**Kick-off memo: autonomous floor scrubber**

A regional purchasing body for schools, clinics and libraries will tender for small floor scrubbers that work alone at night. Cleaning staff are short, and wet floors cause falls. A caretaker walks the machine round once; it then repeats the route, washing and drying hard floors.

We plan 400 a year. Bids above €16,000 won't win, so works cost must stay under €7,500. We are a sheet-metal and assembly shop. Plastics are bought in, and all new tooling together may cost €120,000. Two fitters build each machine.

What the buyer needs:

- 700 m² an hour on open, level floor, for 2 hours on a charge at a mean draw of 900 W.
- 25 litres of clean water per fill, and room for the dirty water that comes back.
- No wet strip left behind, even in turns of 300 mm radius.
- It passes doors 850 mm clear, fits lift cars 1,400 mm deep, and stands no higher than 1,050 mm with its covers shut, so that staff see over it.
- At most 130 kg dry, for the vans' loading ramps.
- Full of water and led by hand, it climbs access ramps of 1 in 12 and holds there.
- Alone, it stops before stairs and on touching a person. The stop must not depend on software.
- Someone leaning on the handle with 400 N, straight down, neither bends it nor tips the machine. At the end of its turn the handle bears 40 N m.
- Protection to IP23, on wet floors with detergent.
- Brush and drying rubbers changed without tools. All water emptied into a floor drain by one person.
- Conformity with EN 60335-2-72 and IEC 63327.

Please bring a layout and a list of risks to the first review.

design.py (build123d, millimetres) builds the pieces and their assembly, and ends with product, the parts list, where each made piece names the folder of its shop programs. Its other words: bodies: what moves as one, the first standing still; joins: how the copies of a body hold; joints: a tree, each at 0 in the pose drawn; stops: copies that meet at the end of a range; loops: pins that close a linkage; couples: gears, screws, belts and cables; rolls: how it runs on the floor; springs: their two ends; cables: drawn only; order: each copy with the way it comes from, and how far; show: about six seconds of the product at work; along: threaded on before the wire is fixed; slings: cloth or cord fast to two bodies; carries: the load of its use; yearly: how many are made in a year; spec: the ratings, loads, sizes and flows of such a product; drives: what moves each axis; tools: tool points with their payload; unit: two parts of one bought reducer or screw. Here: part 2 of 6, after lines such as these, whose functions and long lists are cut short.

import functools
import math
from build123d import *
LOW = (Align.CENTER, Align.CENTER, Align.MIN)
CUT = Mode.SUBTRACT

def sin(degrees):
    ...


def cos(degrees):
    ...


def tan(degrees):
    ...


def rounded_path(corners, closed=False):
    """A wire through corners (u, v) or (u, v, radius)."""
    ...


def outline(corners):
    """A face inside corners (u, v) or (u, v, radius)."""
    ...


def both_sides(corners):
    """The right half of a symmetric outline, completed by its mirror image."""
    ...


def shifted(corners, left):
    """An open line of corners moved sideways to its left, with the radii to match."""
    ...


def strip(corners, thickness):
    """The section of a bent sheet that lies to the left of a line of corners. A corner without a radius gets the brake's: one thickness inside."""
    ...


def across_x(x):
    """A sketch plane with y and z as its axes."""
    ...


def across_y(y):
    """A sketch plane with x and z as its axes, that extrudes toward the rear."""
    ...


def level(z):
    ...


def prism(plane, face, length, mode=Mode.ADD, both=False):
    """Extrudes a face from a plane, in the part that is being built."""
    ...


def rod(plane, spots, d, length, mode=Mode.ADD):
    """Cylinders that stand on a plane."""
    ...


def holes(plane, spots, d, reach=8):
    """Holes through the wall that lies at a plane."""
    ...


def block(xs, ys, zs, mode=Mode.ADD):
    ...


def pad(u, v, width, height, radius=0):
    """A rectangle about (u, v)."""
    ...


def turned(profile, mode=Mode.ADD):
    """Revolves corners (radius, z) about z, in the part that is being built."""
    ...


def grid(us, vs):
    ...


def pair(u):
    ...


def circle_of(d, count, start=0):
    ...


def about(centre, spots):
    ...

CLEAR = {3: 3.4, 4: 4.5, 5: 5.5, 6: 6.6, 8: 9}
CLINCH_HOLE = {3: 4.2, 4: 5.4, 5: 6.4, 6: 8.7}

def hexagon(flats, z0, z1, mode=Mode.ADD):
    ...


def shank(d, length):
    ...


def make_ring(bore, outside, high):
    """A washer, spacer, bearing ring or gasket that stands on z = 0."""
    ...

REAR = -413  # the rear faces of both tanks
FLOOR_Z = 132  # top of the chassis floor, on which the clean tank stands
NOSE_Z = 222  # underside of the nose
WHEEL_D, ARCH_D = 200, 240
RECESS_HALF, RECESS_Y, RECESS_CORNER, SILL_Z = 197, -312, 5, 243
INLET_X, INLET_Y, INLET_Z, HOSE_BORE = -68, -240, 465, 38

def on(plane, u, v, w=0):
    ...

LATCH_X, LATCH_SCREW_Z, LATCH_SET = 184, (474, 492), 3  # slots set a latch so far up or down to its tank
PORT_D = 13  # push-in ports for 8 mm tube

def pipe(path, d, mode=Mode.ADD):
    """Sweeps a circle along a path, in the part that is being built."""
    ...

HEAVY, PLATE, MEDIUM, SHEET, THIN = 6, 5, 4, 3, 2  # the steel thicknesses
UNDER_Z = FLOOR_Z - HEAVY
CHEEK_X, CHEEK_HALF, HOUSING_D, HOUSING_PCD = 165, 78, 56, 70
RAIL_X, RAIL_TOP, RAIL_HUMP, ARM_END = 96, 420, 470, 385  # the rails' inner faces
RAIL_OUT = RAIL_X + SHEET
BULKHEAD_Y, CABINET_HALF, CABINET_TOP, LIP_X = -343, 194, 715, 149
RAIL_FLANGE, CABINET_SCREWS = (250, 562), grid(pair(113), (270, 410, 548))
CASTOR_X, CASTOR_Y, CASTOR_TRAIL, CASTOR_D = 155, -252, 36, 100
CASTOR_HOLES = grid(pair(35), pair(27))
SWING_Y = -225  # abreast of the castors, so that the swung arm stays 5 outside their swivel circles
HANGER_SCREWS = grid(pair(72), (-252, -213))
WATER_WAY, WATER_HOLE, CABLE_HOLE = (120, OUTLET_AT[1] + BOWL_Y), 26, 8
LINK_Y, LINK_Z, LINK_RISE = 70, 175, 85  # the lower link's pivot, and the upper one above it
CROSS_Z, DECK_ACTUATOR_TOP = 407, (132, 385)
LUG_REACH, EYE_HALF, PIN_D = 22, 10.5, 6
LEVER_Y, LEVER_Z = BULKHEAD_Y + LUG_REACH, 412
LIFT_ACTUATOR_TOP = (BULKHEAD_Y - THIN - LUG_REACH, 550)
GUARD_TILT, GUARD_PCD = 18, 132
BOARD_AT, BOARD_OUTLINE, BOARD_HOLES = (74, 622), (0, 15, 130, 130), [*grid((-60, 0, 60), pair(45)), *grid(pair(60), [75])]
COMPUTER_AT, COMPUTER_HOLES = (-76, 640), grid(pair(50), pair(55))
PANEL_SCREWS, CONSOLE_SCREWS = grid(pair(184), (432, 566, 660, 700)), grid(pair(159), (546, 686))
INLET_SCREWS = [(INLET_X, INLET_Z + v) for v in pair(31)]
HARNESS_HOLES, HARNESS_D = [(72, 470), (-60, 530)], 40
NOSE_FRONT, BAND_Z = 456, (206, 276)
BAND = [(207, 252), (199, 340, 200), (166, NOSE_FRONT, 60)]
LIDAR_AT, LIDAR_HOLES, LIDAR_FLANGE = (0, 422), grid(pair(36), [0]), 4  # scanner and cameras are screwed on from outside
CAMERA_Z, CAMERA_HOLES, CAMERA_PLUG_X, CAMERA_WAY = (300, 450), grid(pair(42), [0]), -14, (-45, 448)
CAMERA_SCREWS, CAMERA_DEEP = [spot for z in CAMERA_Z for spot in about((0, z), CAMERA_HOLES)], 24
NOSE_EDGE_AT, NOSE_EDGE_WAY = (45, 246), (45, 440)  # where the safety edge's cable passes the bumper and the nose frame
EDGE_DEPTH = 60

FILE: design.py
def make_bulkhead():
    """The rear cabinet's front wall, sides and lips."""
    lip = REAR + THIN
    with BuildPart() as part:
        prism(level(SILL_Z + 3), strip([(LIP_X, lip), (CABINET_HALF, lip), (CABINET_HALF, BULKHEAD_Y), (-CABINET_HALF, BULKHEAD_Y), (-CABINET_HALF, lip), (-LIP_X, lip)], THIN), CABINET_TOP - SILL_Z - 8)
        wall = across_y(BULKHEAD_Y)
        prism(wall, outline(both_sides([(120, FLOOR_Z), (120, SILL_Z + 3)])), THIN)
        prism(wall, pad(0, 290, 150, 120, 15), THIN, CUT)
        for x in pair(155):
            prism(wall, pad(x, 400, 44, 250, 15), THIN, CUT)
        prism(wall, pad(0, LEVER_Z - 3, 6, 52, 2), THIN, CUT)
        holes(wall, [(INLET_X, INLET_Z)], HOSE_BORE + 2)
        holes(wall, INLET_SCREWS, CLINCH_HOLE[5])
        holes(wall, CABINET_SCREWS, CLEAR[6])
        holes(wall, HARNESS_HOLES, HARNESS_D)
        holes(wall, about(BOARD_AT, BOARD_HOLES), CLINCH_HOLE[3])
        holes(wall, about(COMPUTER_AT, COMPUTER_HOLES), CLINCH_HOLE[4])
        holes(across_y(lip), PANEL_SCREWS + CONSOLE_SCREWS, CLINCH_HOLE[5])
        holes(across_y(lip), grid(pair(LATCH_X), LATCH_SCREW_Z), CLINCH_HOLE[4])
    return part.part


def make_nose_frame():
    """It carries the clean tank's nose and the laser scanner."""
    rear = 186
    plan = [(RAIL_OUT, ARM_END), (RAIL_OUT, rear), (BAND[0][0], rear), *BAND]
    with BuildPart() as part:
        prism(level(NOSE_Z - SHEET), outline(both_sides(plan)), SHEET)
        for s in (1, -1):
            block((s * (BAND[0][0] - 12), s * 300), (170, BAND[0][1] - 4), (180, 230), CUT)
            lip = [(s * BAND[0][0], NOSE_Z - 32), (s * BAND[0][0], NOSE_Z), (s * (BAND[0][0] - 12), NOSE_Z)]
            prism(across_y(BAND[0][1] - 8), strip(lip[::s], SHEET), BAND[0][1] - 8 - rear)
            prism(level(NOSE_Z), pad(s * 136, 285, 44, 150, 15), -SHEET, CUT)
        holes(level(NOSE_Z), about(LIDAR_AT, LIDAR_HOLES), CLINCH_HOLE[4])
        holes(level(NOSE_Z), [CAMERA_WAY, NOSE_EDGE_WAY], CABLE_HOLE)
    return part.part


def make_bumper():
    """A band round the nose, whose middle rises as the cameras' face plate."""
    with BuildPart() as part:
        prism(level(BAND_Z[0]), strip(both_sides(BAND)[::-1], THIN), BAND_Z[1] - BAND_Z[0])
        face = across_y(NOSE_FRONT + THIN)
        prism(face, outline(both_sides([(105, BAND_Z[1]), (85, 490, 30)])), THIN)
        holes(face, CAMERA_SCREWS, CLINCH_HOLE[4])
        holes(face, [*grid([CAMERA_PLUG_X], CAMERA_Z), NOSE_EDGE_AT], 10)
    return part.part


def make_nose_edge():
    """A safety edge across the bumper, which stands 36 ahead of the cameras; its cable leaves at the back."""
    face, z = NOSE_FRONT + THIN, NOSE_EDGE_AT[1]
    with BuildPart() as part:
        prism(across_x(0), outline([(face, z - 18), (face + EDGE_DEPTH, z - 14, 13), (face + EDGE_DEPTH, z + 14, 13), (face, z + 18)]), 110, both=True)
        rod(across_y(face), [NOSE_EDGE_AT], 8, 4)
    return part.part


def make_castor_plate():
    with BuildPart() as part:
        prism(level(-3), pad(0, 0, 86, 70, 7), 3)
        holes(level(0), CASTOR_HOLES, CLEAR[6])
        turned([(0, -3), (0, -19), (8, -19), (8, -16.1), (6, -16.1), (6, -7.5), (25, -7.5), (29, -3)])
    return part.part


def make_castor_fork():
    """Its wheel trails toward -y."""
    axle = CASTOR_D / 2 - UNDER_Z
    with BuildPart() as part:
        prism(across_y(60), strip([(-20.5, axle - 20), (-20.5, -13.5), (20.5, -13.5), (20.5, axle - 20)][::-1], 2.5), 120)
        prism(Plane.YZ, outline([(30, -10), (30, -24, 10), (-CASTOR_TRAIL + 2, axle - 18, 12), (-CASTOR_TRAIL - 18, axle - 4, 12), (-30, -10)]), 30, Mode.INTERSECT, both=True)
        turned([(6.05, -16), (15, -16), (15, -13.5), (30, -13.5), (28, -7.6), (6.05, -7.6)])
        rod(level(-20), [(0, 0)], 12.1, 20, CUT)
        rod(across_x(-26), [(-CASTOR_TRAIL, axle)], 10, 52)
        for x in (-25.5, 20.5):
            prism(across_x(x), outline(about((-CASTOR_TRAIL, axle), circle_of(18, 6))), 5)
    return part.part


def make_castor_centre():
    with BuildPart() as part:
        turned([(5.05, -17.8), (11, -17.8), (11, -8), (36, -8), (37, -14.5), (42, -14.5), (42, -4), (44, -4), (44, 4), (42, 4), (42, 14.5), (37, 14.5), (36, 8), (11, 8), (11, 17.8), (5.05, 17.8)])
    return part.part


def make_castor_tyre():
    with BuildPart() as part:
        turned([(42, -15), (CASTOR_D / 2, -15, 5), (CASTOR_D / 2, 15, 5), (42, 15), (42, 4), (44, 4), (44, -4), (42, -4)])
    return part.part


# ---------------------------------------------------------------- traction: z runs out along the axle from the robot's middle, x is up
RATIO, AXLE_D, AXLE_SEAT = 30, 20, 20.01  # k6
KEY_W, KEY_LENGTH, KEY_DEPTH, KEY_TOP = 6, 20, 3.5, 12.8  # DIN 6885
BEARING_D, BEARING_W, BEARING_AT = 47, 14, (163, 183)  # 6204
CIRCLIP, CIRCLIP_GROOVE = (40.7, 49.5, 1.75), 1.85  # DIN 472 47: bore, groove and thickness; it holds the inner bearing
PILOT_AT, PILOT_RELIEF = 158.5, 1  # the housing's spigot ends short of the gearbox's recess, so that the screws clamp the cheek at any thickness of plate
SEAL_AT, SEAL_D, SEAL_W, SLEEVE_D, FLANGE_D = 200, 35, 7, 25, 84
HUB_AT, AXLE_FROM, AXLE_TO = (209, 237), 134, 236
KEY_AT = (148, 223)
WHEEL_AT, RIM_D = (200, 250), 172
FLANGE_AT = (CHEEK_X + PLATE, CHEEK_X + PLATE + 8)
GUARD_R, GUARD_SPAN = 104, 60
GUARD_HOLES = [(GUARD_PCD / 2 * cos(a), GUARD_PCD / 2 * sin(a)) for a in pair(30)]
END_WASHER, SPRING_WASHER = (8.4, 32, 2.5), (8.1, 14.8, 2)


def make_traction_encoder():
    with BuildPart() as part:
        turned([(0, 3), (21, 3, 3), (21, 14), (12, 14), (12, 7), (0, 7)])
    return part.part


def make_traction_brake():
    with BuildPart() as part:
        turned([(4.5, 14), (28, 14, 2), (28, 42), (4.5, 42), (4.5, 38.2), (23, 38.2), (23, 33.8), (4.5, 33.8)])
    return part.part


def make_traction_stator():
    with BuildPart() as part:
        turned([(4.03, 42), (38, 42, 3), (38, 104), (4.03, 104), (4.03, 98), (20, 98), (20, 48), (4.03, 48)])
    return part.part


def make_traction_rotor():
    """Encoder disc, brake disc, magnets and sun pinion on one shaft."""
    with BuildPart() as part:
        turned([(0, 9), (10, 9), (10, 11), (4, 11), (4, 34), (22, 34), (22, 38), (4, 38), (4, 48.1), (19.5, 48.1), (19.5, 97.9), (4, 97.9), (4, 106), (6, 106), (6, 128), (0, 128)])
    return part.part


def make_traction_gearbox():
    with BuildPart() as part:
        turned([(7, 104), (40, 104), (40, CHEEK_X), (HOUSING_D / 2 + 0.03, CHEEK_X), (HOUSING_D / 2 + 0.03, PILOT_AT - PILOT_RELIEF), (17.03, PILOT_AT - PILOT_RELIEF), (17.03, 132.1), (30, 132.1), (30, 117.9), (7, 117.9)])
        block((36, 52), pair(18), (107, 131))  # socket for power, brake and encoder
        rod(level(CHEEK_X), circle_of(HOUSING_PCD, 4, 45), 6, -16, CUT)
    return part.part


def make_traction_output():
    """Planet carrier with its hollow keyed shaft."""
    with BuildPart() as part:
        turned([(0, 128.2), (6.1, 128.2), (6.1, 118), (29, 118), (29, 132), (17, 132), (17, 161), (AXLE_D / 2 + 0.01, 161), (AXLE_D / 2 + 0.01, AXLE_FROM - 1), (0, AXLE_FROM - 1)])
        block((0, KEY_TOP), pair(KEY_W / 2), (AXLE_FROM, 161), CUT)
    return part.part


def make_bearing_housing():
    inner, outer, end = PILOT_AT, BEARING_AT[1] + BEARING_W, SEAL_AT + SEAL_W
    with BuildPart() as part:
        turned([(BEARING_D / 2 + 0.5, inner), (HOUSING_D / 2 - 0.5, inner), (HOUSING_D / 2, inner + 0.5), (HOUSING_D / 2, FLANGE_AT[0]), (FLANGE_D / 2, FLANGE_AT[0]), (FLANGE_D / 2, FLANGE_AT[1]), (HOUSING_D / 2, FLANGE_AT[1]),
                (HOUSING_D / 2, end - 1), (HOUSING_D / 2 - 1, end), (SEAL_D / 2 + 0.5, end), (SEAL_D / 2, end - 0.5), (SEAL_D / 2, outer + 1), (20.5, outer + 1), (20.5, outer),
                (BEARING_D / 2 - 0.01, outer), (BEARING_D / 2 - 0.01, inner + 0.5)])  # N7
        rod(level(BEARING_AT[0]), [(0, 0)], CIRCLIP[1], -CIRCLIP_GROOVE, CUT)
        holes(level(FLANGE_AT[0] + 4), circle_of(HOUSING_PCD, 4, 45), CLEAR[6], 4)
    return part.part


def make_circlip():
    """As it sits in its groove, with two lugs for the pliers."""
    lugs = circle_of(CIRCLIP[1] - 6.6, 1, 16) + circle_of(CIRCLIP[1] - 6.6, 1, -16)
    with BuildPart() as part:
        add(make_ring(*CIRCLIP))
        rod(level(0), lugs, 6.2, CIRCLIP[2])
        block((0, CIRCLIP[1]), pair(3.6), (0, CIRCLIP[2]), CUT)
        holes(level(0), lugs, 2.5)
    return part.part


def keyway(z, length=KEY_LENGTH):
    """DIN 6885 seat, 3.5 deep, on the +x side of a 20 mm shaft."""
    prism(across_x(AXLE_D / 2 - KEY_DEPTH), pad(0, z, KEY_W, length, KEY_W / 2), 5, CUT)


def make_axle():
    r, collar = AXLE_SEAT / 2, (BEARING_AT[0] + BEARING_W, BEARING_AT[1])
    with BuildPart() as part:
        turned([(0, AXLE_FROM), (r - 1, AXLE_FROM), (r, AXLE_FROM + 1), (r, collar[0]), (SLEEVE_D / 2, collar[0]), (SLEEVE_D / 2, collar[1]), (r, collar[1]), (r, AXLE_TO - 1), (r - 1, AXLE_TO), (4, AXLE_TO),
                (4, AXLE_TO - 18), (3.4, AXLE_TO - 18), (3.4, AXLE_TO - 23), (0, AXLE_TO - 25)])
        for z in KEY_AT:
            keyway(z)
    return part.part


def make_key(length=KEY_LENGTH):
    """DIN 6885 A 6 x 6, as it lies in its shaft."""
    with BuildPart() as part:
        prism(across_x(AXLE_D / 2 - KEY_DEPTH), pad(0, 0, KEY_W, length, KEY_W / 2), KEY_W)
    return part.part


def make_seal_sleeve():
    length = HUB_AT[0] - BEARING_AT[1] - BEARING_W
    with BuildPart() as part:
        turned([(AXLE_D / 2 + 0.05, 0), (SLEEVE_D / 2 - 0.5, 0), (SLEEVE_D / 2, 1), (SLEEVE_D / 2, length - 1), (SLEEVE_D / 2 - 0.5, length), (AXLE_D / 2 + 0.05, length)])
    return part.part


def make_lip_seal():
    lip, rim = SLEEVE_D / 2 - 0.2, SEAL_D / 2 + 0.15  # as sold: both press
    with BuildPart() as part:
        turned([(lip, 0), (14, 0), (14, 5), (16, 5), (16, 0), (rim, 0), (rim, SEAL_W), (SLEEVE_D / 2 + 1, SEAL_W), (lip, 3)])
    return part.part


def make_wheel_centre():
    inner, outer = WHEEL_AT
    with BuildPart() as part:
        turned([(AXLE_D / 2 + 0.01, HUB_AT[0]), (22, HUB_AT[0]), (22, 232, 4), (78, 236, 4), (80, inner + 1), (RIM_D / 2, inner + 1), (RIM_D / 2, outer - 1), (81, outer - 1), (78, 243, 3), (34, 244, 4),
                (28, 247, 2), (22, 247, 2), (19, HUB_AT[1]), (AXLE_D / 2 + 0.01, HUB_AT[1])])
        block((0, KEY_TOP), pair(KEY_W / 2), HUB_AT, CUT)
    return part.part


def make_wheel_tyre():
    with BuildPart() as part:
        turned([(RIM_D / 2, WHEEL_AT[0]), (WHEEL_D / 2, WHEEL_AT[0], 5), (WHEEL_D / 2, WHEEL_AT[1], 5), (RIM_D / 2, WHEEL_AT[1])])
    return part.part


def sector(inner, outer, span):
    """A part of a ring, to both sides of x."""
    with BuildSketch() as ring:
        Circle(outer)
        Circle(inner, mode=CUT)
        add(outline([(0, 0), (2 * outer * cos(span), -2 * outer * sin(span)), (3 * outer, 0), (2 * outer * cos(span), 2 * outer * sin(span))]), mode=Mode.INTERSECT)
    return ring.sketch.face()


def make_guard():
    with BuildPart() as part:
        prism(level(FLANGE_AT[0]), sector(GUARD_R, GUARD_R + THIN, GUARD_SPAN), WHEEL_AT[1] - FLANGE_AT[0] - 1)
        fillet([e for e in part.edges().filter_by(GeomType.LINE) if e.center().Z > WHEEL_AT[1] - 2], 14)
    return part.part


def make_guard_web():
    with BuildPart() as part:
        prism(level(FLANGE_AT[0]), sector(52, GUARD_R, GUARD_SPAN - 10), THIN)
        holes(level(FLANGE_AT[0]), GUARD_HOLES, CLEAR[5])
    return part.part


# ---------------------------------------------------------------- the brush deck and its lift
BRUSH_Y, BRUSH_D = 325, 400
DECK_Z, DECK_D = 97, 410  # top of the deck plate
COVER_WALL, COVER_LOW, COVER_DRAFT, COVER_EDGE = 2.7, 50, 4, 6
COVER_PLAN = [(125, 105, 120), (190, 163, 40), (251, 163, 14), (251, BRUSH_Y + 251, 250)]
COVER_WINDOW, COVER_SCREWS = (0, 240, 196, 322, 15), about((0, BRUSH_Y), circle_of(350, 4, 45))  # open to the rear: lifted by 52, the cover slides off forward
COVER_EAR, EAR_WIDTH = (201, 77), 24  # a screw at each side holds the cover's wing to an ear of the deck plate
EDGE_R, EDGE_HALF, EDGE_Z, EDGE_SLOPE = 215, 205, (50, 59, 80), 29  # 60 deep in the middle, and still 34 at 190 to the side
DROP_HOLE, DROP_SENSORS = 12.5, [(s * 228 * sin(28), BRUSH_Y + 228 * cos(28)) for s in (1, -1)]  # between skirt and cover, 520 ahead of the wheels
# Four corner sensors look down aslant, outside the wheels' track: two under the deck's ears at x 274, 201 ahead of the axle, and two under the console, 560 behind the castors.
# At any angle to a drop, one of the six sees it 290 or more before a wheel is there. The robot drives itself at 0.6 m/s at most, and then stops in 60 + 138
CORNER_SENSOR, CORNER_HOLES, CORNER_BEAM = (32, 20, 13.5), grid(pair(12), [0]), 35
EAR_SENSORS = [Plane((s * 218, COVER_EAR[0], DECK_Z - SHEET), x_dir=(s, 0, 0)) for s in (1, -1)]
BRUSH_PCD, NOZZLE_AT = 96, (62, 272)
# The gimbal: the drive plate rocks by 3 degrees on a spherical bearing, so that the brush lies flat. Three pins in the keyed hub above it carry the torque.
BRUSH_HUB_Z, GIMBAL_RANGE, BRUSH_KEY, BRUSH_WASHER = (71, 90), 3, 14, (8.4, 24, 2)
BALL_D, BALL_W, RACE_D, RACE_W = 29, 16, 35, 12  # GE 20
BRUSH_BACK, BALL_Z = BRUSH_HUB_Z[0] - BALL_W, BRUSH_HUB_Z[0] - BALL_W / 2
HUB_FLANGE, HUB_BOSS, DRIVE_FLANGE, DRIVE_BOSS = (90, 8), 40, (100, 8), (48, 14.7)
DRIVE_PCD, DRIVE_HOLE, DRIVE_SINK, DRIVE_PIN, DRIVE_PIN_HOLE = 76, 12, 16, (8, 20), 9.5
DRIVE_LUGS, DRIVE_PINS, DOWEL_SEAT = circle_of(DRIVE_PCD, 3, 60), circle_of(DRIVE_PCD, 3), 7.98  # by an undersize dowel reamer
# The magnet holds the brush with 140 N. With the deck raised, 50 N on the release plunger tilt the brush to its stop and peel it off.
RELEASE_AT, RELEASE_Z, RELEASE_D, RELEASE_HOLES = (-70, 487), (58, 121), 16, (22.3, 30)
# The skirt hangs by slots on eight spacers, loose between ring and band. It lands on the floor under its own 5 N, and lets the deck sink on by 18.
SKIRT_Z, SKIRT_T, SKIRT_SCREW_Z, SKIRT_FLOAT, SKIRT_SPACER = (4, 75), 3, 66, 18, (4.3, 7, 4)
TUFT_ROOT = [(106, 36), (103, 41), (181, 41), (178, 36)]  # where the tufts are anchored in the brush's back
MAGNET_SEAT = [(r, BRUSH_BACK - deep) for r, deep in ((26, 0), (26, 1.5), (27, 1.5), (27, 3), (20, 3))]
DECK_PIN_Y, DECK_PIN_Z, BRACKET_X, LINK_X = 235, 150, 85, 89.5
LINK_LENGTH = round(math.hypot(DECK_PIN_Y - LINK_Y, DECK_PIN_Z - LINK_Z), 3)
LINK_DROOP = math.degrees(math.atan2(LINK_Z - DECK_PIN_Z, DECK_PIN_Y - LINK_Y))
LINK_TUBE_AT, LINK_TUBE_D, SHAFT_D, GROOVE_D = 46, 20, 10, 8
# The actuator lifts the deck by a pin in a slot. Its spare stroke runs the pin down the slot, so that weight and springs, 160 N, press the brush
# on the floor until its bristles are worn 14 shorter. The slot runs on below the pin, and lets the deck ride up by 55, onto a 1 in 10 ramp
DECK_ACTUATOR_FOOT, DECK_STROKE, DECK_SPARE, DECK_FLOAT = (214, 185), 60, 14, 71
DECK_RAISE, CLAMPED = DECK_STROKE - DECK_SPARE, 0.4  # CLAMPED: what a band squeezes rubber by
DECK_SPRING_X, DECK_SPRING = 68, (16, 1.8)
DECK_SPRING_LENGTH = math.dist((LINK_Y, LINK_Z), (DECK_PIN_Y, DECK_PIN_Z + LINK_RISE)) - SHAFT_D
DECK_SHUT = math.dist(DECK_ACTUATOR_TOP, DECK_ACTUATOR_FOOT) - DECK_RAISE


def cover_side(side, inset=0):
    """The plane of the cover's side at its screw, or so far inside; its y axis points up."""
    x = COVER_PLAN[-1][0] - 0.1 - (COVER_EAR[1] - COVER_LOW) * tan(COVER_DRAFT)
    return Plane((side * x, *COVER_EAR), x_dir=(0, side, 0), z_dir=(side * cos(COVER_DRAFT), 0, sin(COVER_DRAFT))).offset(-inset)


def make_deck_plate():
    with BuildPart() as part:
        top = level(DECK_Z)
        rod(top, [(0, BRUSH_Y)], DECK_D, -SHEET)
        for s in (1, -1):
            wall = cover_side(s, COVER_WALL)
            foot, knee = (on(wall, 0, v) for v in (-12, (DECK_Z - wall.origin.Z) / cos(COVER_DRAFT)))
            prism(across_y(COVER_EAR[0] + EAR_WIDTH / 2), strip([(foot.X, foot.Z), (knee.X, DECK_Z), (s * 140, DECK_Z)][::s], SHEET), EAR_WIDTH)
            holes(wall, [(0, 0)], CLINCH_HOLE[5])
        holes(top, [(0, BRUSH_Y)], 50.3)
        holes(top, about((0, BRUSH_Y), circle_of(BRUSH_PCD, 4, 45)), CLEAR[8])
        holes(top, [NOZZLE_AT], 10.3)
        holes(top, [RELEASE_AT], RELEASE_HOLES[0])
        for plane in EAR_SENSORS:
            holes(plane, CORNER_HOLES, 3)
        holes(top, COVER_SCREWS, CLINCH_HOLE[5])
    return part.part


def skirt_planes(radius):
    """Where the skirt's screws stand."""
    return [Plane((radius * u, radius * v, SKIRT_SCREW_Z), x_dir=(-v, u, 0), z_dir=(u, v, 0)) for u, v in circle_of(2, 8, 22)]


def hoop(bore, thick, heights, hole, slot=None):
    """A strip rolled into a ring, with its ends one degree apart. slot: the middle and length of a slot in place of each hole."""
    with BuildPart() as part:
        revolve(Plane.XZ * pad(bore / 2 + thick / 2, sum(heights) / 2, thick, heights[1] - heights[0]), Axis.Z, 359)
        for plane in skirt_planes(bore / 2):
            prism(plane, pad(0, slot[0], hole, slot[1], hole / 2), 8, CUT, both=True) if slot else holes(plane, [(0, 0)], hole)
    return part.part


def make_skirt_ring():
    return hoop(DECK_D - 2 * MEDIUM, MEDIUM, (SKIRT_SCREW_Z - 6, DECK_Z - SHEET), 4)


def make_skirt():
    return hoop(DECK_D + SKIRT_SPACER[2] - SKIRT_T, SKIRT_T, SKIRT_Z, SKIRT_SPACER[1] + 0.6, (-SKIRT_FLOAT / 2, SKIRT_FLOAT + SKIRT_SPACER[1]))


def make_skirt_band():
    return hoop(DECK_D + 2 * SKIRT_SPACER[2], 1, (SKIRT_SCREW_Z - 8, SKIRT_SCREW_Z + 8), CLEAR[4])


def make_deck_bracket():
    with BuildPart() as part:
        top = DECK_PIN_Z + LINK_RISE + 15
        prism(across_x(0), outline([(DECK_PIN_Y - 25, DECK_Z), (DECK_PIN_Y + 110, DECK_Z), (DECK_PIN_Y + 110, DECK_Z + 12, 5), (DECK_PIN_Y + 25, DECK_Z + 60, 30), (DECK_PIN_Y + 15, top, 13), (DECK_PIN_Y - 15, top, 13)]), SHEET)
        holes(across_x(0), grid([DECK_PIN_Y], (DECK_PIN_Z, DECK_PIN_Z + LINK_RISE)), SHAFT_D + 0.3)
    return part.part


def cover_form(inset, low=COVER_LOW):
    """The deck cover as a solid, or what lies so far inside it."""
    high = DECK_Z + COVER_WALL - inset
    plan = outline(both_sides(COVER_PLAN)).outer_wire()
    with BuildPart() as part:
        extrude(level(low) * Face(plan.offset_2d(-inset - 0.1 + (COVER_LOW - low) * tan(COVER_DRAFT))), high - low, taper=COVER_DRAFT)
        fillet(part.faces().sort_by(Axis.Z)[-1].edges(), COVER_EDGE - inset)
    return part.part


def make_deck_cover():
    with BuildPart() as part:
        add(cover_form(0))
        add(cover_form(COVER_WALL), mode=CUT)
        prism(level(DECK_Z), pad(*COVER_WINDOW), DECK_Z, CUT, both=True)
        holes(level(DECK_Z), [RELEASE_AT], RELEASE_HOLES[1])
        holes(level(DECK_Z), COVER_SCREWS, CLEAR[5])
        holes(level(DECK_Z), DROP_SENSORS, DROP_HOLE)
        for s in (1, -1):
            holes(cover_side(s), [(0, 0)], CLEAR[5])
    return part.part


def make_deck_edge():
    """A foam safety bumper on the cover's front, which is the first thing to meet a foot or a wall"""
    foot, nose, top = EDGE_Z
    with BuildPart() as crescent:
        turned([(0, foot), (EDGE_R, foot, 3), (EDGE_R, nose, 6), (EDGE_R - EDGE_SLOPE, top), (0, top)])
    with BuildPart() as part:
        add(Location((0, COVER_PLAN[-1][1] + EDGE_DEPTH - EDGE_R, 0)) * crescent.part)
        block(pair(EDGE_HALF), (BRUSH_Y, 700), (foot, top), Mode.INTERSECT)
        add(cover_form(0), mode=CUT)
    return part.part


def make_drop_sensor():
    """It looks down at the floor; its cables leave at the sides of its head"""
    with BuildPart() as part:
        barrel(12, 30)
        hexagon(17, 0, 3)
        Cylinder(6, 11, align=LOW)
    return part.part


def make_corner_sensor():
    """It hangs under z = 0, and its beam leans toward x"""
    length, width, high = CORNER_SENSOR
    with BuildPart() as part:
        prism(level(0), pad(0, 0, length, width, 3), -high)
        holes(level(0), CORNER_HOLES, CLEAR[3], high)
        holes(Plane((0, 0, -high), z_dir=(sin(CORNER_BEAM), 0, -cos(CORNER_BEAM))), [(0, 0)], 8, 4)
    return part.part


def make_release_sleeve():
    """Its flange lies on the deck plate, at z = 0. The return spring inside isn't drawn"""
    with BuildPart() as part:
        barrel(22, 33)
        Cylinder(14, 2.5, align=LOW)
        Hole(RELEASE_D / 2 + 0.05)
    return part.part


def make_release_plunger():
    low, high = (z - DECK_Z for z in RELEASE_Z)
    with BuildPart() as part:
        turned([(0, low), (RELEASE_D / 2, low, 4), (RELEASE_D / 2, high, 2), (0, high)])
    return part.part


def make_brush_motor():
    """Gearbox and motor; z = 0 stands on the deck plate."""
    with BuildPart() as part:
        turned([(SLEEVE_D / 2 + 0.03, -2.5), (25, -2.5), (25, 0), (62, 0), (62, 14), (54, 16), (54, 70), (49, 72), (49, 192), (51, 192), (51, 214, 8), (0, 214), (0, 40.1), (20, 40.1), (20, 29.9), (SLEEVE_D / 2 + 0.03, 29.9)])
        block((-66, -45), pair(14), (170, 200))  # socket
        rod(level(0), circle_of(BRUSH_PCD, 4, 45), 8, 13, CUT)
    return part.part


def make_brush_shaft():
    """The end bolt clamps ball and hub against its shoulder, which takes the brush's thrust."""
    end, shoulder = BRUSH_BACK + 1 - DECK_Z, BRUSH_HUB_Z[1] - DECK_Z
    with BuildPart() as part:
        turned([(0, 40), (0, end + 18), (4, end + 18), (4, end), (9, end), (10, end + 1), (10, shoulder), (SLEEVE_D / 2, shoulder), (SLEEVE_D / 2, 30), (19.5, 30), (19.5, 40)])
        keyway(sum(BRUSH_HUB_Z) / 2 - DECK_Z, BRUSH_KEY)
    return part.part


def make_brush_hub():
    high, rim, thick, boss = BRUSH_HUB_Z[1] - BRUSH_HUB_Z[0], HUB_FLANGE[0] / 2, HUB_FLANGE[1], HUB_BOSS / 2
    with BuildPart() as part:
        turned([(AXLE_D / 2, 0), (rim - 0.5, 0), (rim, 0.5), (rim, thick), (boss, thick), (boss, high - 1), (boss - 1, high), (AXLE_D / 2 + 0.5, high), (AXLE_D / 2, high - 0.5)])
        block((0, KEY_TOP), pair(KEY_W / 2), (0, high), CUT)
        holes(level(4), DRIVE_PINS, DOWEL_SEAT, 4)
    return part.part


def make_gimbal_ball():
    with BuildPart() as part:
        Sphere(BALL_D / 2)
        Cylinder(BALL_D, BALL_W, mode=Mode.INTERSECT)
        Hole(AXLE_D / 2)
    return part.part


def make_gimbal_race():
    with BuildPart() as part:
        Cylinder(RACE_D / 2, RACE_W)
        Sphere(BALL_D / 2 + 0.03, mode=CUT)
    return part.part


def make_drive_plate():
    """The brush lies on z = 0. The boss's top meets the hub at the end of the gimbal's tilt."""
    (rim, thick), (boss, high), seat, step = DRIVE_FLANGE, DRIVE_BOSS, RACE_D / 2 - 0.01, (BALL_W - RACE_W) / 2
    sink = (DRIVE_SINK - DRIVE_HOLE) / 2
    with BuildPart() as part:
        turned([(16, 0), (rim / 2 - 2, 0), (rim / 2, 2), (rim / 2, thick), (boss / 2, thick), (boss / 2, high), (seat + 0.5, high), (seat, high - 0.5), (seat, step), (16, step)])
        holes(level(4), DRIVE_LUGS, DRIVE_HOLE, 4)
        holes(level(4), DRIVE_PINS, DRIVE_PIN_HOLE, 4)
        with Locations(*DRIVE_LUGS):
            Cone(DRIVE_SINK / 2, DRIVE_HOLE / 2, sink, align=LOW, mode=CUT)
    return part.part


def make_brush_disc():
    """The brush's back, with a seat for its magnet and a water trough. A funnel centres it on the drive plate before the three tapered lugs arrive; they drop in as the plate turns."""
    seat, lug = DRIVE_FLANGE[0] / 2 + 0.2, DRIVE_HOLE / 2 - 0.4
    funnel = [(64, BRUSH_BACK + 14), (seat + 9, BRUSH_BACK + 14), (seat + 0.6, BRUSH_BACK + 8), (seat, BRUSH_BACK)]
    with BuildPart() as part:
        turned([(20, 36), *TUFT_ROOT, (186, 36), (186, 46, 3), (102, 52), (98, 60), (95, 60), (92, 44), (68, 44), *funnel, *MAGNET_SEAT])
        rod(level(BRUSH_BACK), DRIVE_LUGS, 2 * lug, 5)
        with Locations(*((x, y, BRUSH_BACK + 5) for x, y in DRIVE_LUGS)):
            Cone(lug, lug - 2.5, 2.5, align=LOW)
        holes(level(40), circle_of(160, 8), 14)
    return part.part


def make_brush_magnet():
    with BuildPart() as part:
        turned([(MAGNET_SEAT[-1][0], BRUSH_BACK), *MAGNET_SEAT])
    return part.part


def make_bristles():
    with BuildPart() as part:
        turned([(100, 36), (108, 0), (BRUSH_D / 2, 0), (184, 36), *TUFT_ROOT[::-1]])
    return part.part


def make_nozzle():
    with BuildPart() as part:
        turned([(2.5, -20), (4, -20), (4, -12), (5, -12), (5, 0), (8, 0), (8, 8), (PORT_D / 2, 8), (PORT_D / 2, 26), (2.5, 26)])
    return part.part


def make_link():
    """From its chassis pivot along y."""
    with BuildPart() as part:
        prism(across_x(-PLATE / 2), pad(LINK_LENGTH / 2, 0, LINK_LENGTH + 28, 28, 14), PLATE)
        holes(across_x(0), [(0, 0), (LINK_LENGTH, 0)], 12)
    return part.part


def make_link_tube():
    with BuildPart() as part:
        Cylinder(LINK_TUBE_D / 2, 2 * LINK_X)
        Hole(LINK_TUBE_D / 2 - 2)
    return part.part


def make_link_bush():
    with BuildPart() as part:
        turned([(5.03, -5), (5.6, -5), (6.03, -4.3), (6.03, 0), (9, 0), (9, 1), (5.03, 1)])
    return part.part


END_PLAY = 0.8  # between a clip and a welded, coated face
CHASSIS_SHAFT, DECK_SHAFT = (RAIL_OUT + 5, RAIL_OUT + END_PLAY), (LINK_X + PLATE, BRACKET_X - END_PLAY - 1.1)  # half length, groove
SPRING_SEAT = (DECK_SPRING_X - 1.1, DECK_SPRING_X + 1.1)  # the groove in which a spring's hook stays


@functools.cache
def make_link_shaft(half, groove):
    r = SHAFT_D / 2
    hook = [(r, SPRING_SEAT[0]), (GROOVE_D / 2, SPRING_SEAT[0]), (GROOVE_D / 2, SPRING_SEAT[1]), (r, SPRING_SEAT[1])]
    side = [*hook, (r, groove), (GROOVE_D / 2, groove), (GROOVE_D / 2, groove + 1.1), (r, groove + 1.1), (r, half - 0.8), (r - 0.8, half), (0, half)]
    with BuildPart() as part:
        turned([(a, -z) for a, z in side[::-1]] + side)
    return part.part


@functools.cache
def make_actuator_case(shut, stroke):
    """A lead-screw actuator: its eye lies along x at the origin, and it pushes along z. shut: from pin to pin, drawn in."""
    mouth = shut - 22
    with BuildPart() as part:
        prism(across_x(-10), pad(0, 4, 18, 26, 8.9), 20)
        prism(level(14), pad(18, 0, 70, 36, 14), 26)
        rod(level(40), [(0, 0)], 26, mouth - 40)
        rod(level(40), [(34, 0)], 34, 58)
        rod(level(mouth - 6 - stroke - 10), [(0, 0)], 21, stroke + 10, CUT)
        rod(level(mouth - 6), [(0, 0)], 18.1, 6, CUT)
        holes(across_x(0), [(0, 0)], PIN_D + 0.05, 11)
    return part.part


@functools.cache
def make_actuator_rod(stroke):
    """Its forked eye lies along x at the origin; the nut at its other end stops in the case."""
    tail = -22 - 6 - stroke
    with BuildPart() as part:
        turned([(0, 8), (0, tail - 10), (10.45, tail - 10), (10.45, tail), (9, tail), (9, 8)])
        block(pair(2.7), pair(10), (-20, 8), CUT)
        holes(across_x(0), [(0, 0)], PIN_D + 0.05, 11)
    return part.part


# ---------------------------------------------------------------- the squeegee, drawn straight and on the floor
SWING_POSE, LIFT_POSE, SWING_RANGE, LEVEL_RANGE = 7, 5, 30, 3
LIFT_Y, LIFT_Z, LEVEL_Z = -142, 70, 70
HANGER_Y, HANGER_X, HANGER_Z = (-265, -200), 50.3, 35
BLOCK_HALF, BLOCK_Y, BLOCK_Z, BLOCK_BORE, COLLAR_D = 20, (-241, -126), (35.2, 99.2), 10.1, 16
COLLAR_Z = BLOCK_Z[1] + 0.8  # the block has 1 of end play, which takes up the bent hanger's depth and its coat
ARM_HALF, ARM_TAIL, ARM_Z = 23.5, -340, (52, 88)
STOP_Z, STOP_PIN, STOP_HOLE = 86, (8, 16), 9.7
# The squeegee rocks on a pin that runs in two bushes, 68 apart, in the pitch block: its play is 0.1 degree. Four screws clamp the block between the arm's sides;
# the front pair stands in slots, which set the blade's pitch by 3 degrees each way
PITCH_Y, PITCH_Z, PITCH_SCREWS, PITCH_SET = (-346, -278), (58, 94), grid((-329, -297), [LEVEL_Z]), 1.7
LEVEL_PIN_D, LEVEL_BORE, LEVEL_GROOVE = 14, 16, 12
MOUNT_Y, LEVEL_CLIP_Y = PITCH_Y[0] - 1.2, PITCH_Y[1] + 1.2
TRAIL_SPRING_X, TRAIL_SPRING, TRAIL_SPRING_Z = 8, (11, 1.2), (33.5, 39)
FRAME_Z, WALL_Z, BLADE_T, BLADE_HIGH, BAND_T, STRAP_Z = 45, 14, 3, 44, 1.5, (17, 35)
REAR_PATH = [(-366, -345), (-269, -426, 200), (0, -503, 150), (269, -426, 200), (366, -345)]  # outer face of the rear wall
FRONT_PATH = [(-358, -335), (-260, -406, 200), (0, -473, 150), (260, -406, 200), (358, -335)]
REAR_STUDS, FRONT_STUDS = (0, 72, 144, 216, -72, -144, -216), (110, 220, 340, -110, -220, -340)  # along the walls, from their middles: a worn blade turns end for end
# The rear band lies loose over its studs. A toggle latch joins it to its tail, and draws both tight between two headed anchors; opened, it lets their keyholes slip off.
ANCHORS, STUD_D, ANCHOR_HEAD, KEYHOLE, BAND_END = pair(383), 5, 8, 7, 12
BAND_LATCH_AT, BAND_LATCH_OPEN, HOOK_WIRE = 341, 90, 2.5
TOGGLE_PIVOT, HOOK_PIVOT, HOOK_BAR = (0, 6), (-14, 6.6), (22, 3)  # along the band and off it: the hook's pull passes 0.8 beyond centre
# The hook's threaded legs slide in the lever's cross bar, and pull through two springs of 27 N/mm, 14 long when free. Their nuts set the band to 160 N on any blade
HOOK_HALF, HOOK_EYE, HOOK_SPRING, HOOK_TAIL = 10, 2, (6, 1.2, 11), 20
HOOK = Plane((HOOK_PIVOT[0], 0, HOOK_PIVOT[1]), x_dir=(0, 1, 0), z_dir=(HOOK_PIVOT[0] - HOOK_BAR[0], 0, HOOK_PIVOT[1] - HOOK_BAR[1]))  # z runs back along the legs
HOOK_LEGS = grid(pair(HOOK_HALF), [0])
BOX_Y, BOX_SIZE, BOX_HIGH, TRAP_SPIGOT_D, TUBE_WALL = -475, (60, 40), 40, 32, 1.5
KNOB_AT, EYE_Y = (68, -468), -433

MOUNT_SCREWS = grid(pair(80), [-458])  # set screws, turned down on the frame beside the knobs, so that it can't rock
TRAP_D, TRAP_R, TRAP_TURN, TRAP_Z = 44, 23.5, 212, (87, 138, 115, 146)  # foot, upper bend, lower bend, outlet
TRAP_UPPER, TRAP_LOWER, TRAP_OUTLET = (z - TRAP_Z[0] for z in TRAP_Z[1:])
TRAP_WALL, TRAP_SEAT = 3, 24
STRETCH = 0.95  # the bore of a rubber sleeve, to what it is pushed on
TRAP_OUT = (4 * TRAP_R * cos(TRAP_TURN), BOX_Y + 4 * TRAP_R * sin(TRAP_TURN))
CUFF_HIGH = 76
END_ANGLE = 40
PAD_Z, FORK_Z, END_Z = FRAME_Z + HEAVY, FRAME_Z + HEAVY + THIN, FRAME_Z + HEAVY + 2 * THIN
END_STUD, END_SCREWS, ROLLER_AT = (8, 22), [(40, 36), (80, 36)], (124, 17)  # outward along the frame's end, and forward
END_CORNER = [(124, 1), (134, 11), (134, 45, 6)]  # cut back, so that the roller stands 9 outside steel and blade
FORK_HOLES = (-462, -484)
FORK_X, FORK_HALF, FORK_AXLE, SMALL_WHEEL_D, SMALL_WHEEL_BORE = 260, 20, (-486, 23), 40, 10.2
FORK_SET, AXLE_TUBE = 2.5, (10, 1.5)  # the wheels stand 3 above the blades' edges, which flare by that; slots set it so far each way
ROLLER_D, ROLLER_HIGH, ROLLER_NECK, ROLLER_BORES, ROLLER_SEAT, ROLLER_DISH = 52, 24, (18, 10), (8.1, 14), 15.6, (40, 1)
LEVER_PIN, LEVER_TIP, LIFT_STROKE, LIFT_SPARE = 64, 145, 35, 15  # the spare stroke gives the rope 35 of slack, of which a full swing takes up 25
ROPE_RATIO = round(LEVER_TIP / (LIFT_Y - EYE_Y), 3)


def lift_actuator_length(angle):
    return math.dist(LIFT_ACTUATOR_TOP, (LEVER_Y - LEVER_PIN * cos(angle), LEVER_Z + LEVER_PIN * sin(angle)))


LEVER_DOWN = round(-LIFT_POSE / ROPE_RATIO, 2)
LIFT_SHUT = lift_actuator_length(LEVER_DOWN) + LIFT_SPARE - LIFT_STROKE


def make_hanger():
    x, foot = HANGER_X + SHEET, 85
    with BuildPart() as part:
        prism(across_y(HANGER_Y[1]), strip([(-foot, UNDER_Z - SHEET), (-x, UNDER_Z - SHEET), (-x, HANGER_Z - SHEET), (x, HANGER_Z - SHEET), (x, UNDER_Z - SHEET), (foot, UNDER_Z - SHEET)], SHEET), HANGER_Y[1] - HANGER_Y[0])
        holes(level(UNDER_Z), HANGER_SCREWS, CLEAR[6])
        holes(level(HANGER_Z), [(0, SWING_Y)], 10.3)
        holes(level(HANGER_Z), grid(pair(TRAIL_SPRING_X), [HANGER_Y[0] + 6]), 4)  # for the springs' hooks
    return part.part


def make_swing_pin():
    with BuildPart() as part:
        turned([(0, HANGER_Z - 5), (4.2, HANGER_Z - 5), (5, HANGER_Z - 4.2), (5, COLLAR_Z), (COLLAR_D / 2, COLLAR_Z), (COLLAR_D / 2, UNDER_Z), (5, UNDER_Z), (5, FLOOR_Z - 0.8), (4.2, FLOOR_Z), (0, FLOOR_Z)])
    return part.part


def make_swing_block():
    with BuildPart() as part:
        block(pair(BLOCK_HALF), BLOCK_Y, BLOCK_Z)
        holes(level(LIFT_Z), [(0, SWING_Y)], BLOCK_BORE, 40)
        holes(across_x(0), [(LIFT_Y, LIFT_Z)], BLOCK_BORE, 40)
    return part.part


def make_trailing_arm():
    with BuildPart() as part:
        prism(across_y(BLOCK_Y[0] - 8), strip([(-ARM_HALF, ARM_Z[1]), (-ARM_HALF, ARM_Z[0]), (ARM_HALF, ARM_Z[0]), (ARM_HALF, ARM_Z[1])], SHEET), BLOCK_Y[0] - 8 - ARM_TAIL)
        for x in (-ARM_HALF, ARM_HALF - SHEET):
            prism(across_x(x), outline([(BLOCK_Y[0] - 8, ARM_Z[0] + 7), (LIFT_Y + 14, ARM_Z[0] + 7, 10), (LIFT_Y + 14, ARM_Z[1], 14), (BLOCK_Y[0] - 8, ARM_Z[1])]), SHEET)
        holes(across_x(0), [(LIFT_Y, LIFT_Z)], 10.2, 30)
        holes(across_x(0), PITCH_SCREWS[:1], 6.2, 30)
        prism(across_x(0), pad(*PITCH_SCREWS[1], CLEAR[6], CLEAR[6] + 2 * PITCH_SET, CLEAR[6] / 2), 30, CUT, both=True)
    return part.part


def make_arm_end():
    face = across_y(ARM_TAIL)
    with BuildPart() as part:
        prism(face, pad(0, ARM_Z[0] - 9, 2 * ARM_HALF + 6, 26, 3), PLATE)
        holes(face, grid(pair(TRAIL_SPRING_X), [TRAIL_SPRING_Z[1]]), 5.5)  # for the springs' hooks
    return part.part


def make_pitch_block():
    rear = across_y(PITCH_Y[0])
    with BuildPart() as part:
        block(pair(ARM_HALF - SHEET), PITCH_Y, PITCH_Z)
        rod(rear, [(0, LEVEL_Z)], LEVEL_BORE, PITCH_Y[0] - PITCH_Y[1], CUT)
        rod(rear, [(0, STOP_Z)], DOWEL_SEAT, -12, CUT)
        holes(across_x(0), PITCH_SCREWS, 6, ARM_HALF)
    return part.part


def make_level_bush():
    bore, r = LEVEL_PIN_D / 2 + 0.03, LEVEL_BORE / 2 + 0.03
    with BuildPart() as part:
        turned([(bore, -9), (r - 0.4, -9), (r, -8.3), (r, 0), (11, 0), (11, 1), (bore, 1)])
    return part.part


LEVEL_PIN_Z = (-PLATE - 4, LEVEL_CLIP_Y - MOUNT_Y, LEVEL_CLIP_Y - MOUNT_Y + 5)  # its welded end, groove and tip, from the mount's face
LEVEL_GROOVE_W = 1.35


def make_level_pin():
    (foot, groove, tip), r = LEVEL_PIN_Z, LEVEL_PIN_D / 2
    with BuildPart() as part:
        turned([(0, foot), (r - 0.8, foot), (r, foot + 0.8), (r, groove), (LEVEL_GROOVE / 2, groove), (LEVEL_GROOVE / 2, groove + LEVEL_GROOVE_W), (r, groove + LEVEL_GROOVE_W), (r, tip - 0.8), (r - 0.8, tip), (0, tip)])
    return part.part


def make_mount():
    """The Y-shaped plate, whose open slots let the squeegee break away."""
    front = MOUNT_Y
    plan = [(32, -452, 3), (32, -482, 4), (KNOB_AT[0] - 3.5, -480), (KNOB_AT[0] - 3.5, KNOB_AT[1] + 3.5, 3.4), (KNOB_AT[0] + 3.5, KNOB_AT[1] + 3.5, 3.4), (KNOB_AT[0] + 3.5, -478), (92, -472, 6), (98, -444, 8), (28, -404, 30), (28, front)]
    with BuildPart() as part:
        prism(across_x(-100), strip([(-490, FRAME_Z), (front, FRAME_Z), (front, 95)], PLATE), 200)
        prism(level(0), outline(both_sides(plan)), 100, Mode.INTERSECT)
        holes(across_y(front), [(0, LEVEL_Z)], LEVEL_PIN_D)
        holes(across_y(front), [(0, STOP_Z)], STOP_HOLE)
        holes(level(FRAME_Z), [(0, EYE_Y)], CLEAR[6])
        holes(level(FRAME_Z), MOUNT_SCREWS, 6)
    return part.part


def along_wall(path, distance, out, z):
    """A plane on the side of a wall, so far from its middle; out: toward the right of the path's direction, and how far."""
    wire = rounded_path(path)
    t = 0.5 + distance / wire.length
    way = wire % t
    normal = Vector(way.Y, -way.X, 0)
    return Plane(wire @ t + normal * out + Vector(0, 0, z), x_dir=way, z_dir=normal)


STUD_Z = sum(STRAP_Z) / 2
FRONT_BACKWARD = FRONT_PATH[::-1]
BAND_OUT = BLADE_T - CLAMPED + BAND_T
BAND_PLANES = [along_wall(FRONT_BACKWARD, distance, BAND_OUT, STUD_Z) for distance in FRONT_STUDS]
STUD_PLANES, ANCHOR_PLANES = ([along_wall(REAR_PATH, distance, 0, STUD_Z) for distance in distances] for distances in (REAR_STUDS, ANCHORS))
LATCH_PLANE = along_wall(REAR_PATH, BAND_LATCH_AT, BAND_OUT, STUD_Z)


def wall_strip(path, studs, out, thick, heights, hole):
    """A strip that follows a wall: out is where its outer face lies."""
    with BuildPart() as part:
        prism(level(heights[0]), strip(shifted(path, -out), thick), heights[1] - heights[0])
        for distance in studs:
            holes(along_wall(path, distance, out, STUD_Z), [(0, 0)], hole, 5)
    return part.part


def make_rear_wall():
    return wall_strip(REAR_PATH, REAR_STUDS + ANCHORS, 0, MEDIUM, (WALL_Z, FRAME_Z - SHEET), 4)


def make_front_wall():
    return wall_strip(FRONT_BACKWARD, FRONT_STUDS, 0, MEDIUM, (WALL_Z, FRAME_Z - SHEET), 4)


def make_rear_blade():
    return wall_strip(REAR_PATH, REAR_STUDS + ANCHORS, BLADE_T, BLADE_T, (0, BLADE_HIGH), STUD_D + 0.2)


def make_front_blade():
    """Notched, so that water passes."""
    with BuildPart() as part:
        add(wall_strip(FRONT_BACKWARD, FRONT_STUDS, BLADE_T, BLADE_T, (0, BLADE_HIGH), 5))
        for distance in (-200, -140, -75, 75, 140, 200):
            prism(along_wall(FRONT_BACKWARD, distance, 0, 0), pad(0, 0, 8, 12), 5, CUT, both=True)
    return part.part


def keyhole(plane, way):
    """It slips off its anchor once the anchor lies so far toward way."""
    prism(plane, pad(way * KEYHOLE / 2, 0, KEYHOLE + STUD_D + 0.2, STUD_D + 0.2, STUD_D / 2 + 0.1), 8, CUT, both=True)
    holes(plane, [(way * KEYHOLE, 0)], ANCHOR_HEAD + 0.6)


def make_rear_band():
    with BuildPart() as part:
        add(wall_strip(REAR_PATH, (), BAND_OUT, BAND_T, STRAP_Z, 0))
        prism(ANCHOR_PLANES[1], pad(-BAND_END - 40, 0, 80, 40), 10, CUT, both=True)
        prism(LATCH_PLANE, pad(49, 0, 80, 40), 10, CUT, both=True)
        keyhole(ANCHOR_PLANES[1], 1)
        for plane in STUD_PLANES:
            prism(plane, pad(KEYHOLE / 2, 0, KEYHOLE + STUD_D + 0.4, STUD_D + 0.4, STUD_D / 2 + 0.2), 8, CUT, both=True)
    return part.part


def make_band_tail():
    """Its anchor stands at the origin."""
    start, high = BAND_LATCH_AT + 12 - ANCHORS[0], STRAP_Z[1] - STRAP_Z[0]
    with BuildPart() as part:
        prism(level(0), pad((start + BAND_END) / 2, 0, BAND_END - start, high, 2), BAND_T)
        keyhole(level(0), -1)
    return part.part


def make_blade_stud():
    """A headless shoulder screw, whose shoulder bears on z = 0."""
    with BuildPart() as part:
        turned([(0, 0), (STUD_D / 2, 0), (STUD_D / 2, 8), (STUD_D / 2 - 0.5, 9), (0, 9)])
        shank(4, MEDIUM)
        hexagon(2, 6, 9, CUT)
    return part.part


def make_band_anchor():
    """A shoulder screw with a flat head, over which the blade is buttoned."""
    neck = BAND_OUT + 0.1
    with BuildPart() as part:
        turned([(0, 0), (STUD_D / 2, 0), (STUD_D / 2, neck), (ANCHOR_HEAD / 2, neck), (ANCHOR_HEAD / 2, neck + 2, 1), (0, neck + 2)])
        shank(4, MEDIUM)
        hexagon(2.5, neck, neck + 2, CUT)
    return part.part


def make_thumb_screw():
    """DIN 653 M4 x 8; its knurl isn't drawn"""
    with BuildPart() as part:
        turned([(0, 0), (8, 0, 0.5), (8, 3.5, 0.5), (0, 3.5)])
        shank(4, 8)
    return part.part


def make_front_band():
    return wall_strip(FRONT_BACKWARD, FRONT_STUDS, BAND_OUT, BAND_T, STRAP_Z, CLEAR[4])


def make_frame_top():
    with BuildPart() as part:
        prism(level(FRAME_Z), outline(REAR_PATH + FRONT_BACKWARD), -SHEET)
        prism(level(FRAME_Z), pad(0, -485, 46, 16, 6), -SHEET, CUT)
        holes(level(FRAME_Z), grid(pair(KNOB_AT[0]), [KNOB_AT[1]]), CLEAR[6])
    return part.part


def make_box_foot():
    """It closes the suction box where that stands out over the front blade."""
    with BuildPart() as part:
        prism(level(FRAME_Z), pad(0, BOX_Y, *BOX_SIZE, 4), THIN)
        prism(level(FRAME_Z), pad(0, -485, 46, 14, 6), THIN, CUT)
    return part.part


def make_suction_box():
    with BuildPart() as part:
        with BuildSketch():
            RectangleRounded(*BOX_SIZE, 4)
            RectangleRounded(BOX_SIZE[0] - 4, BOX_SIZE[1] - 4, 2, mode=CUT)
        extrude(amount=BOX_HIGH - 2)
    return part.part


def make_box_cap():
    with BuildPart() as part:
        prism(level(0), pad(0, 0, *BOX_SIZE, 4), THIN)
        holes(level(0), [(0, 0)], TRAP_SPIGOT_D - 2 * TUBE_WALL)
    return part.part


def make_spigot():
    with BuildPart() as part:
        Cylinder(TRAP_SPIGOT_D / 2, TRAP_SEAT - 1, align=LOW)
        Hole(TRAP_SPIGOT_D / 2 - TUBE_WALL)
    return part.part


@functools.cache
def trap_form(inset):
    """An S-bend that catches what runs back down the hose, or with the wall as inset, its passage. Its outlet lies along x."""
    r, neck = TRAP_D / 2 - inset, HOSE_BORE / 2 - inset
    with BuildPart() as part:
        with BuildLine(Plane.XZ) as path:
            Line((0, 0), (0, TRAP_UPPER))
            ThreePointArc((0, TRAP_UPPER), (TRAP_R, TRAP_UPPER + TRAP_R), (2 * TRAP_R, TRAP_UPPER))
            Line((2 * TRAP_R, TRAP_UPPER), (2 * TRAP_R, TRAP_LOWER))
            ThreePointArc((2 * TRAP_R, TRAP_LOWER), (3 * TRAP_R, TRAP_LOWER - TRAP_R), (4 * TRAP_R, TRAP_LOWER))
            Line((4 * TRAP_R, TRAP_LOWER), (4 * TRAP_R, TRAP_OUTLET - 6))
        with BuildSketch():
            Circle(r)
        sweep(path=path.wire())
        with Locations((4 * TRAP_R, 0, TRAP_OUTLET - 6)):
            Cone(r, neck, 6, align=LOW)
        with Locations((4 * TRAP_R, 0, TRAP_OUTLET)):
            Cone(neck, neck + 0.4, TRAP_SEAT, align=LOW) if inset else Cylinder(neck, TRAP_SEAT, align=LOW)
    return part.part


def trap_half(cover):
    """The body keeps both seats whole; the cover is hot-plate welded onto its open side."""
    with BuildPart() as part:
        add(trap_form(0))
        prism(across_y(1.5), outline([(0, TRAP_LOWER), (4 * TRAP_R, TRAP_LOWER - 4), (4 * TRAP_R, TRAP_OUTLET - 8), (2 * TRAP_R, TRAP_UPPER + 4), (0, TRAP_UPPER + 4)]), 3)  # web between the legs
        add(trap_form(TRAP_WALL), mode=CUT)
        prism(across_y(TRAP_D), trap_window(), TRAP_D, Mode.INTERSECT if cover else CUT)
    return part.part


def trap_window():
    """The part of the trap's side that the cover takes."""
    return outline([(-TRAP_D, TRAP_SEAT), (TRAP_R, TRAP_SEAT), (TRAP_R, -TRAP_D), (6 * TRAP_R, -TRAP_D), (6 * TRAP_R, TRAP_OUTLET), (3 * TRAP_R, TRAP_OUTLET), (3 * TRAP_R, 3 * TRAP_D), (-TRAP_D, 3 * TRAP_D)])


def make_trap_body():
    return trap_half(False)


def make_trap_cover():
    return trap_half(True)


def make_cuff():
    with BuildPart() as part:
        turned([(STRETCH * HOSE_BORE / 2, 2), (24, 2), (24, 36), (26, 39), (26, CUFF_HIGH), (23.2, CUFF_HIGH), (23.2, CUFF_HIGH - 22), (STRETCH * HOSE_BORE / 2, CUFF_HIGH - 22)])
    return part.part


def end_plane(side, z):
    """x runs outward along an end of the frame."""
    return Plane((side * REAR_PATH[3][0], REAR_PATH[3][1], z), x_dir=(side * cos(END_ANGLE), sin(END_ANGLE), 0), z_dir=(0, 0, 1))


def make_end_pad():
    with BuildPart() as part:
        prism(level(0), outline([(-4, 4, 4), *END_CORNER, (-4, 45, 6)]), HEAVY)
        holes(level(0), [END_STUD, ROLLER_AT], 6)
        holes(level(0), END_SCREWS, 5)
    return part.part


def make_fork(side):
    top, foot, rear, front = FORK_Z, FORK_AXLE[1] - 9, FORK_AXLE[0] - 12, -447
    end = end_plane(1, PAD_Z)
    tongue = [(*tuple(on(end, u, v))[:2], *radius) for u, v, *radius in ((30, 1, 6), *END_CORNER, (0, 45, 10))]
    with BuildPart() as part:
        prism(across_y(front), strip([(FORK_X + FORK_HALF, foot), (FORK_X + FORK_HALF, top), (FORK_X - FORK_HALF, top), (FORK_X - FORK_HALF, foot)], THIN), front - rear)
        prism(across_x(200), outline([(front, 60), (rear + 4, 60), (rear + 4, 46), (rear, foot, 9), (rear + 24, foot, 9), (front, 36)]), 100, Mode.INTERSECT)
        prism(level(PAD_Z), outline([(FORK_X - FORK_HALF + 6, front), (FORK_X + FORK_HALF - 6, front), (FORK_X + FORK_HALF - 6, -420, 6), *tongue, (FORK_X - FORK_HALF + 6, -410)]), THIN)
        prism(across_x(FORK_X), pad(*FORK_AXLE, 6.2, 6.2 + 2 * FORK_SET, 3.1), 30, CUT, both=True)
        holes(end, [END_STUD, ROLLER_AT], CLEAR[6])
        holes(end, END_SCREWS, CLEAR[5])
        holes(level(FORK_Z), grid([FORK_X], FORK_HOLES), 3, 4)
        if side < 0:
            mirror(about=Plane.YZ, mode=Mode.REPLACE)
    return part.part


def make_end_plate(side):
    """It guards the blade's end and carries the wall roller; drawn along x."""
    with BuildPart() as part:
        prism(across_x(22), strip([(-10, -28), (-10, 0), (54, 0), (54, 32)], THIN), 112)
        prism(across_y(60), outline([(22, -12), (112, -12), (112, -28, 3), (124, -28, 3), (124, -12), (134, -12), (134, 6), (106, 6), (106, 32, 10), (22, 32, 10)]), 80, Mode.INTERSECT)
        prism(level(-30), outline([(124, -12), (140, -12), (140, 11), *END_CORNER[1::-1]]), 40, CUT)
        block((106, 140), (46, 60), (-1, 10), CUT)
        prism(level(0), outline([(22, 2), (22, 46), (-8, 46, 14), (-8, 2, 14)]), THIN)
        holes(level(0), [END_STUD, ROLLER_AT], CLEAR[6], 4)
        holes(level(0), END_SCREWS, CLEAR[5], 4)
        if side < 0:
            mirror(about=Plane.XZ, mode=Mode.REPLACE)
    return part.part


def make_small_wheel():
    r, half = SMALL_WHEEL_D / 2, FORK_HALF - THIN - 0.5
    with BuildPart() as part:
        turned([(SMALL_WHEEL_BORE / 2, -half), (r - 6, -half), (r, -8, 14), (r, 8, 14), (r - 6, half), (SMALL_WHEEL_BORE / 2, half)])
    return part.part


def make_axle_tube():
    """The bolt clamps the fork on it, so that the setting holds and the wheel stays free."""
    with BuildPart() as part:
        Cylinder(AXLE_TUBE[0] / 2, 2 * (FORK_HALF - THIN))
        Hole(AXLE_TUBE[0] / 2 - AXLE_TUBE[1])
    return part.part


def make_roller():
    (neck, step), (bore, pocket), r = ROLLER_NECK, ROLLER_BORES, ROLLER_D / 2
    with BuildPart() as part:
        turned([(bore / 2, 0), (neck / 2, 0), (neck / 2, step), (r, step, 2), (r, ROLLER_HIGH, 3), (pocket / 2, ROLLER_HIGH), (pocket / 2, ROLLER_SEAT), (bore / 2, ROLLER_SEAT)])
        rod(level(ROLLER_HIGH), [(0, 0)], ROLLER_DISH[0], -ROLLER_DISH[1], CUT)
    return part.part


def make_band_latch():
    """The base of a small toggle latch, on z = 0 along x."""
    with BuildPart() as part:
        block((-22, 7), pair(7), (0, 1.5))
        prism(across_y(4.8), outline([(-3.5, 1.5), (3.5, 1.5), (3.5, 9.5, 3.5), (-3.5, 9.5, 3.5)]), 9.6)
        rod(across_y(6.5), [TOGGLE_PIVOT], 3, 13)
    return part.part


def make_band_latch_lever():
    """Shut, it lies on the base; open, it stands on its nose."""
    with BuildPart() as part:
        prism(across_y(6.5), outline([(4.5, 11.5), (4.5, 10), (3, 3, 3), (-8, 3), (-12, 1.5), (-20, 1.5), (-36, 10), (-36, 11.5)]), 13)
        block((-40, 10), pair(5), (0, 10), CUT)
        prism(level(10), pad(-28.5, 0, 19, 13, 2), 1.5)
        rod(across_y(7), [TOGGLE_PIVOT], 3.1, 14, CUT)
        rod(across_y(7), [HOOK_PIVOT], HOOK_WIRE + 0.1, 14, CUT)
    return part.part


def make_band_latch_hook():
    """The U-bolt, drawn as one with the cross bar that it slides in"""
    reach = math.dist(HOOK_PIVOT, HOOK_BAR)
    flat = Plane(HOOK.origin, x_dir=HOOK.x_dir, z_dir=-HOOK.y_dir)
    with BuildPart() as part:
        pipe(flat * rounded_path([(HOOK_HALF, HOOK_TAIL), (HOOK_HALF, -reach, HOOK_WIRE), (-HOOK_HALF, -reach, HOOK_WIRE), (-HOOK_HALF, HOOK_TAIL)]), HOOK_WIRE)
        rod(HOOK.offset(-HOOK_EYE), HOOK_LEGS, HOOK_SPRING[0], 2 * HOOK_EYE)
        rod(across_y(HOOK_HALF - 2), [HOOK_PIVOT], HOOK_WIRE, 2 * HOOK_HALF - 4)
    return part.part


def make_band_latch_nut():
    with BuildPart() as part:
        hexagon(5, 0, 3.5)
        Hole(HOOK_WIRE / 2)
    return part.part


def make_band_latch_catch():
    (x, z), r = HOOK_BAR, HOOK_WIRE / 2 + 0.04
    with BuildPart() as part:
        prism(across_y(6), outline([(x - 9, 0), (x + 5, 0), (x + 5, 1.5), (x - r, 1.5), (x - r, z + r, r - 0.1), (x + 1.5, z + r), (x + 1.5, z + r + 1.5), (x - r - 2, z + r + 1.5, 2), (x - r - 2, 1.5), (x - 9, 1.5)]), 12)
    return part.part
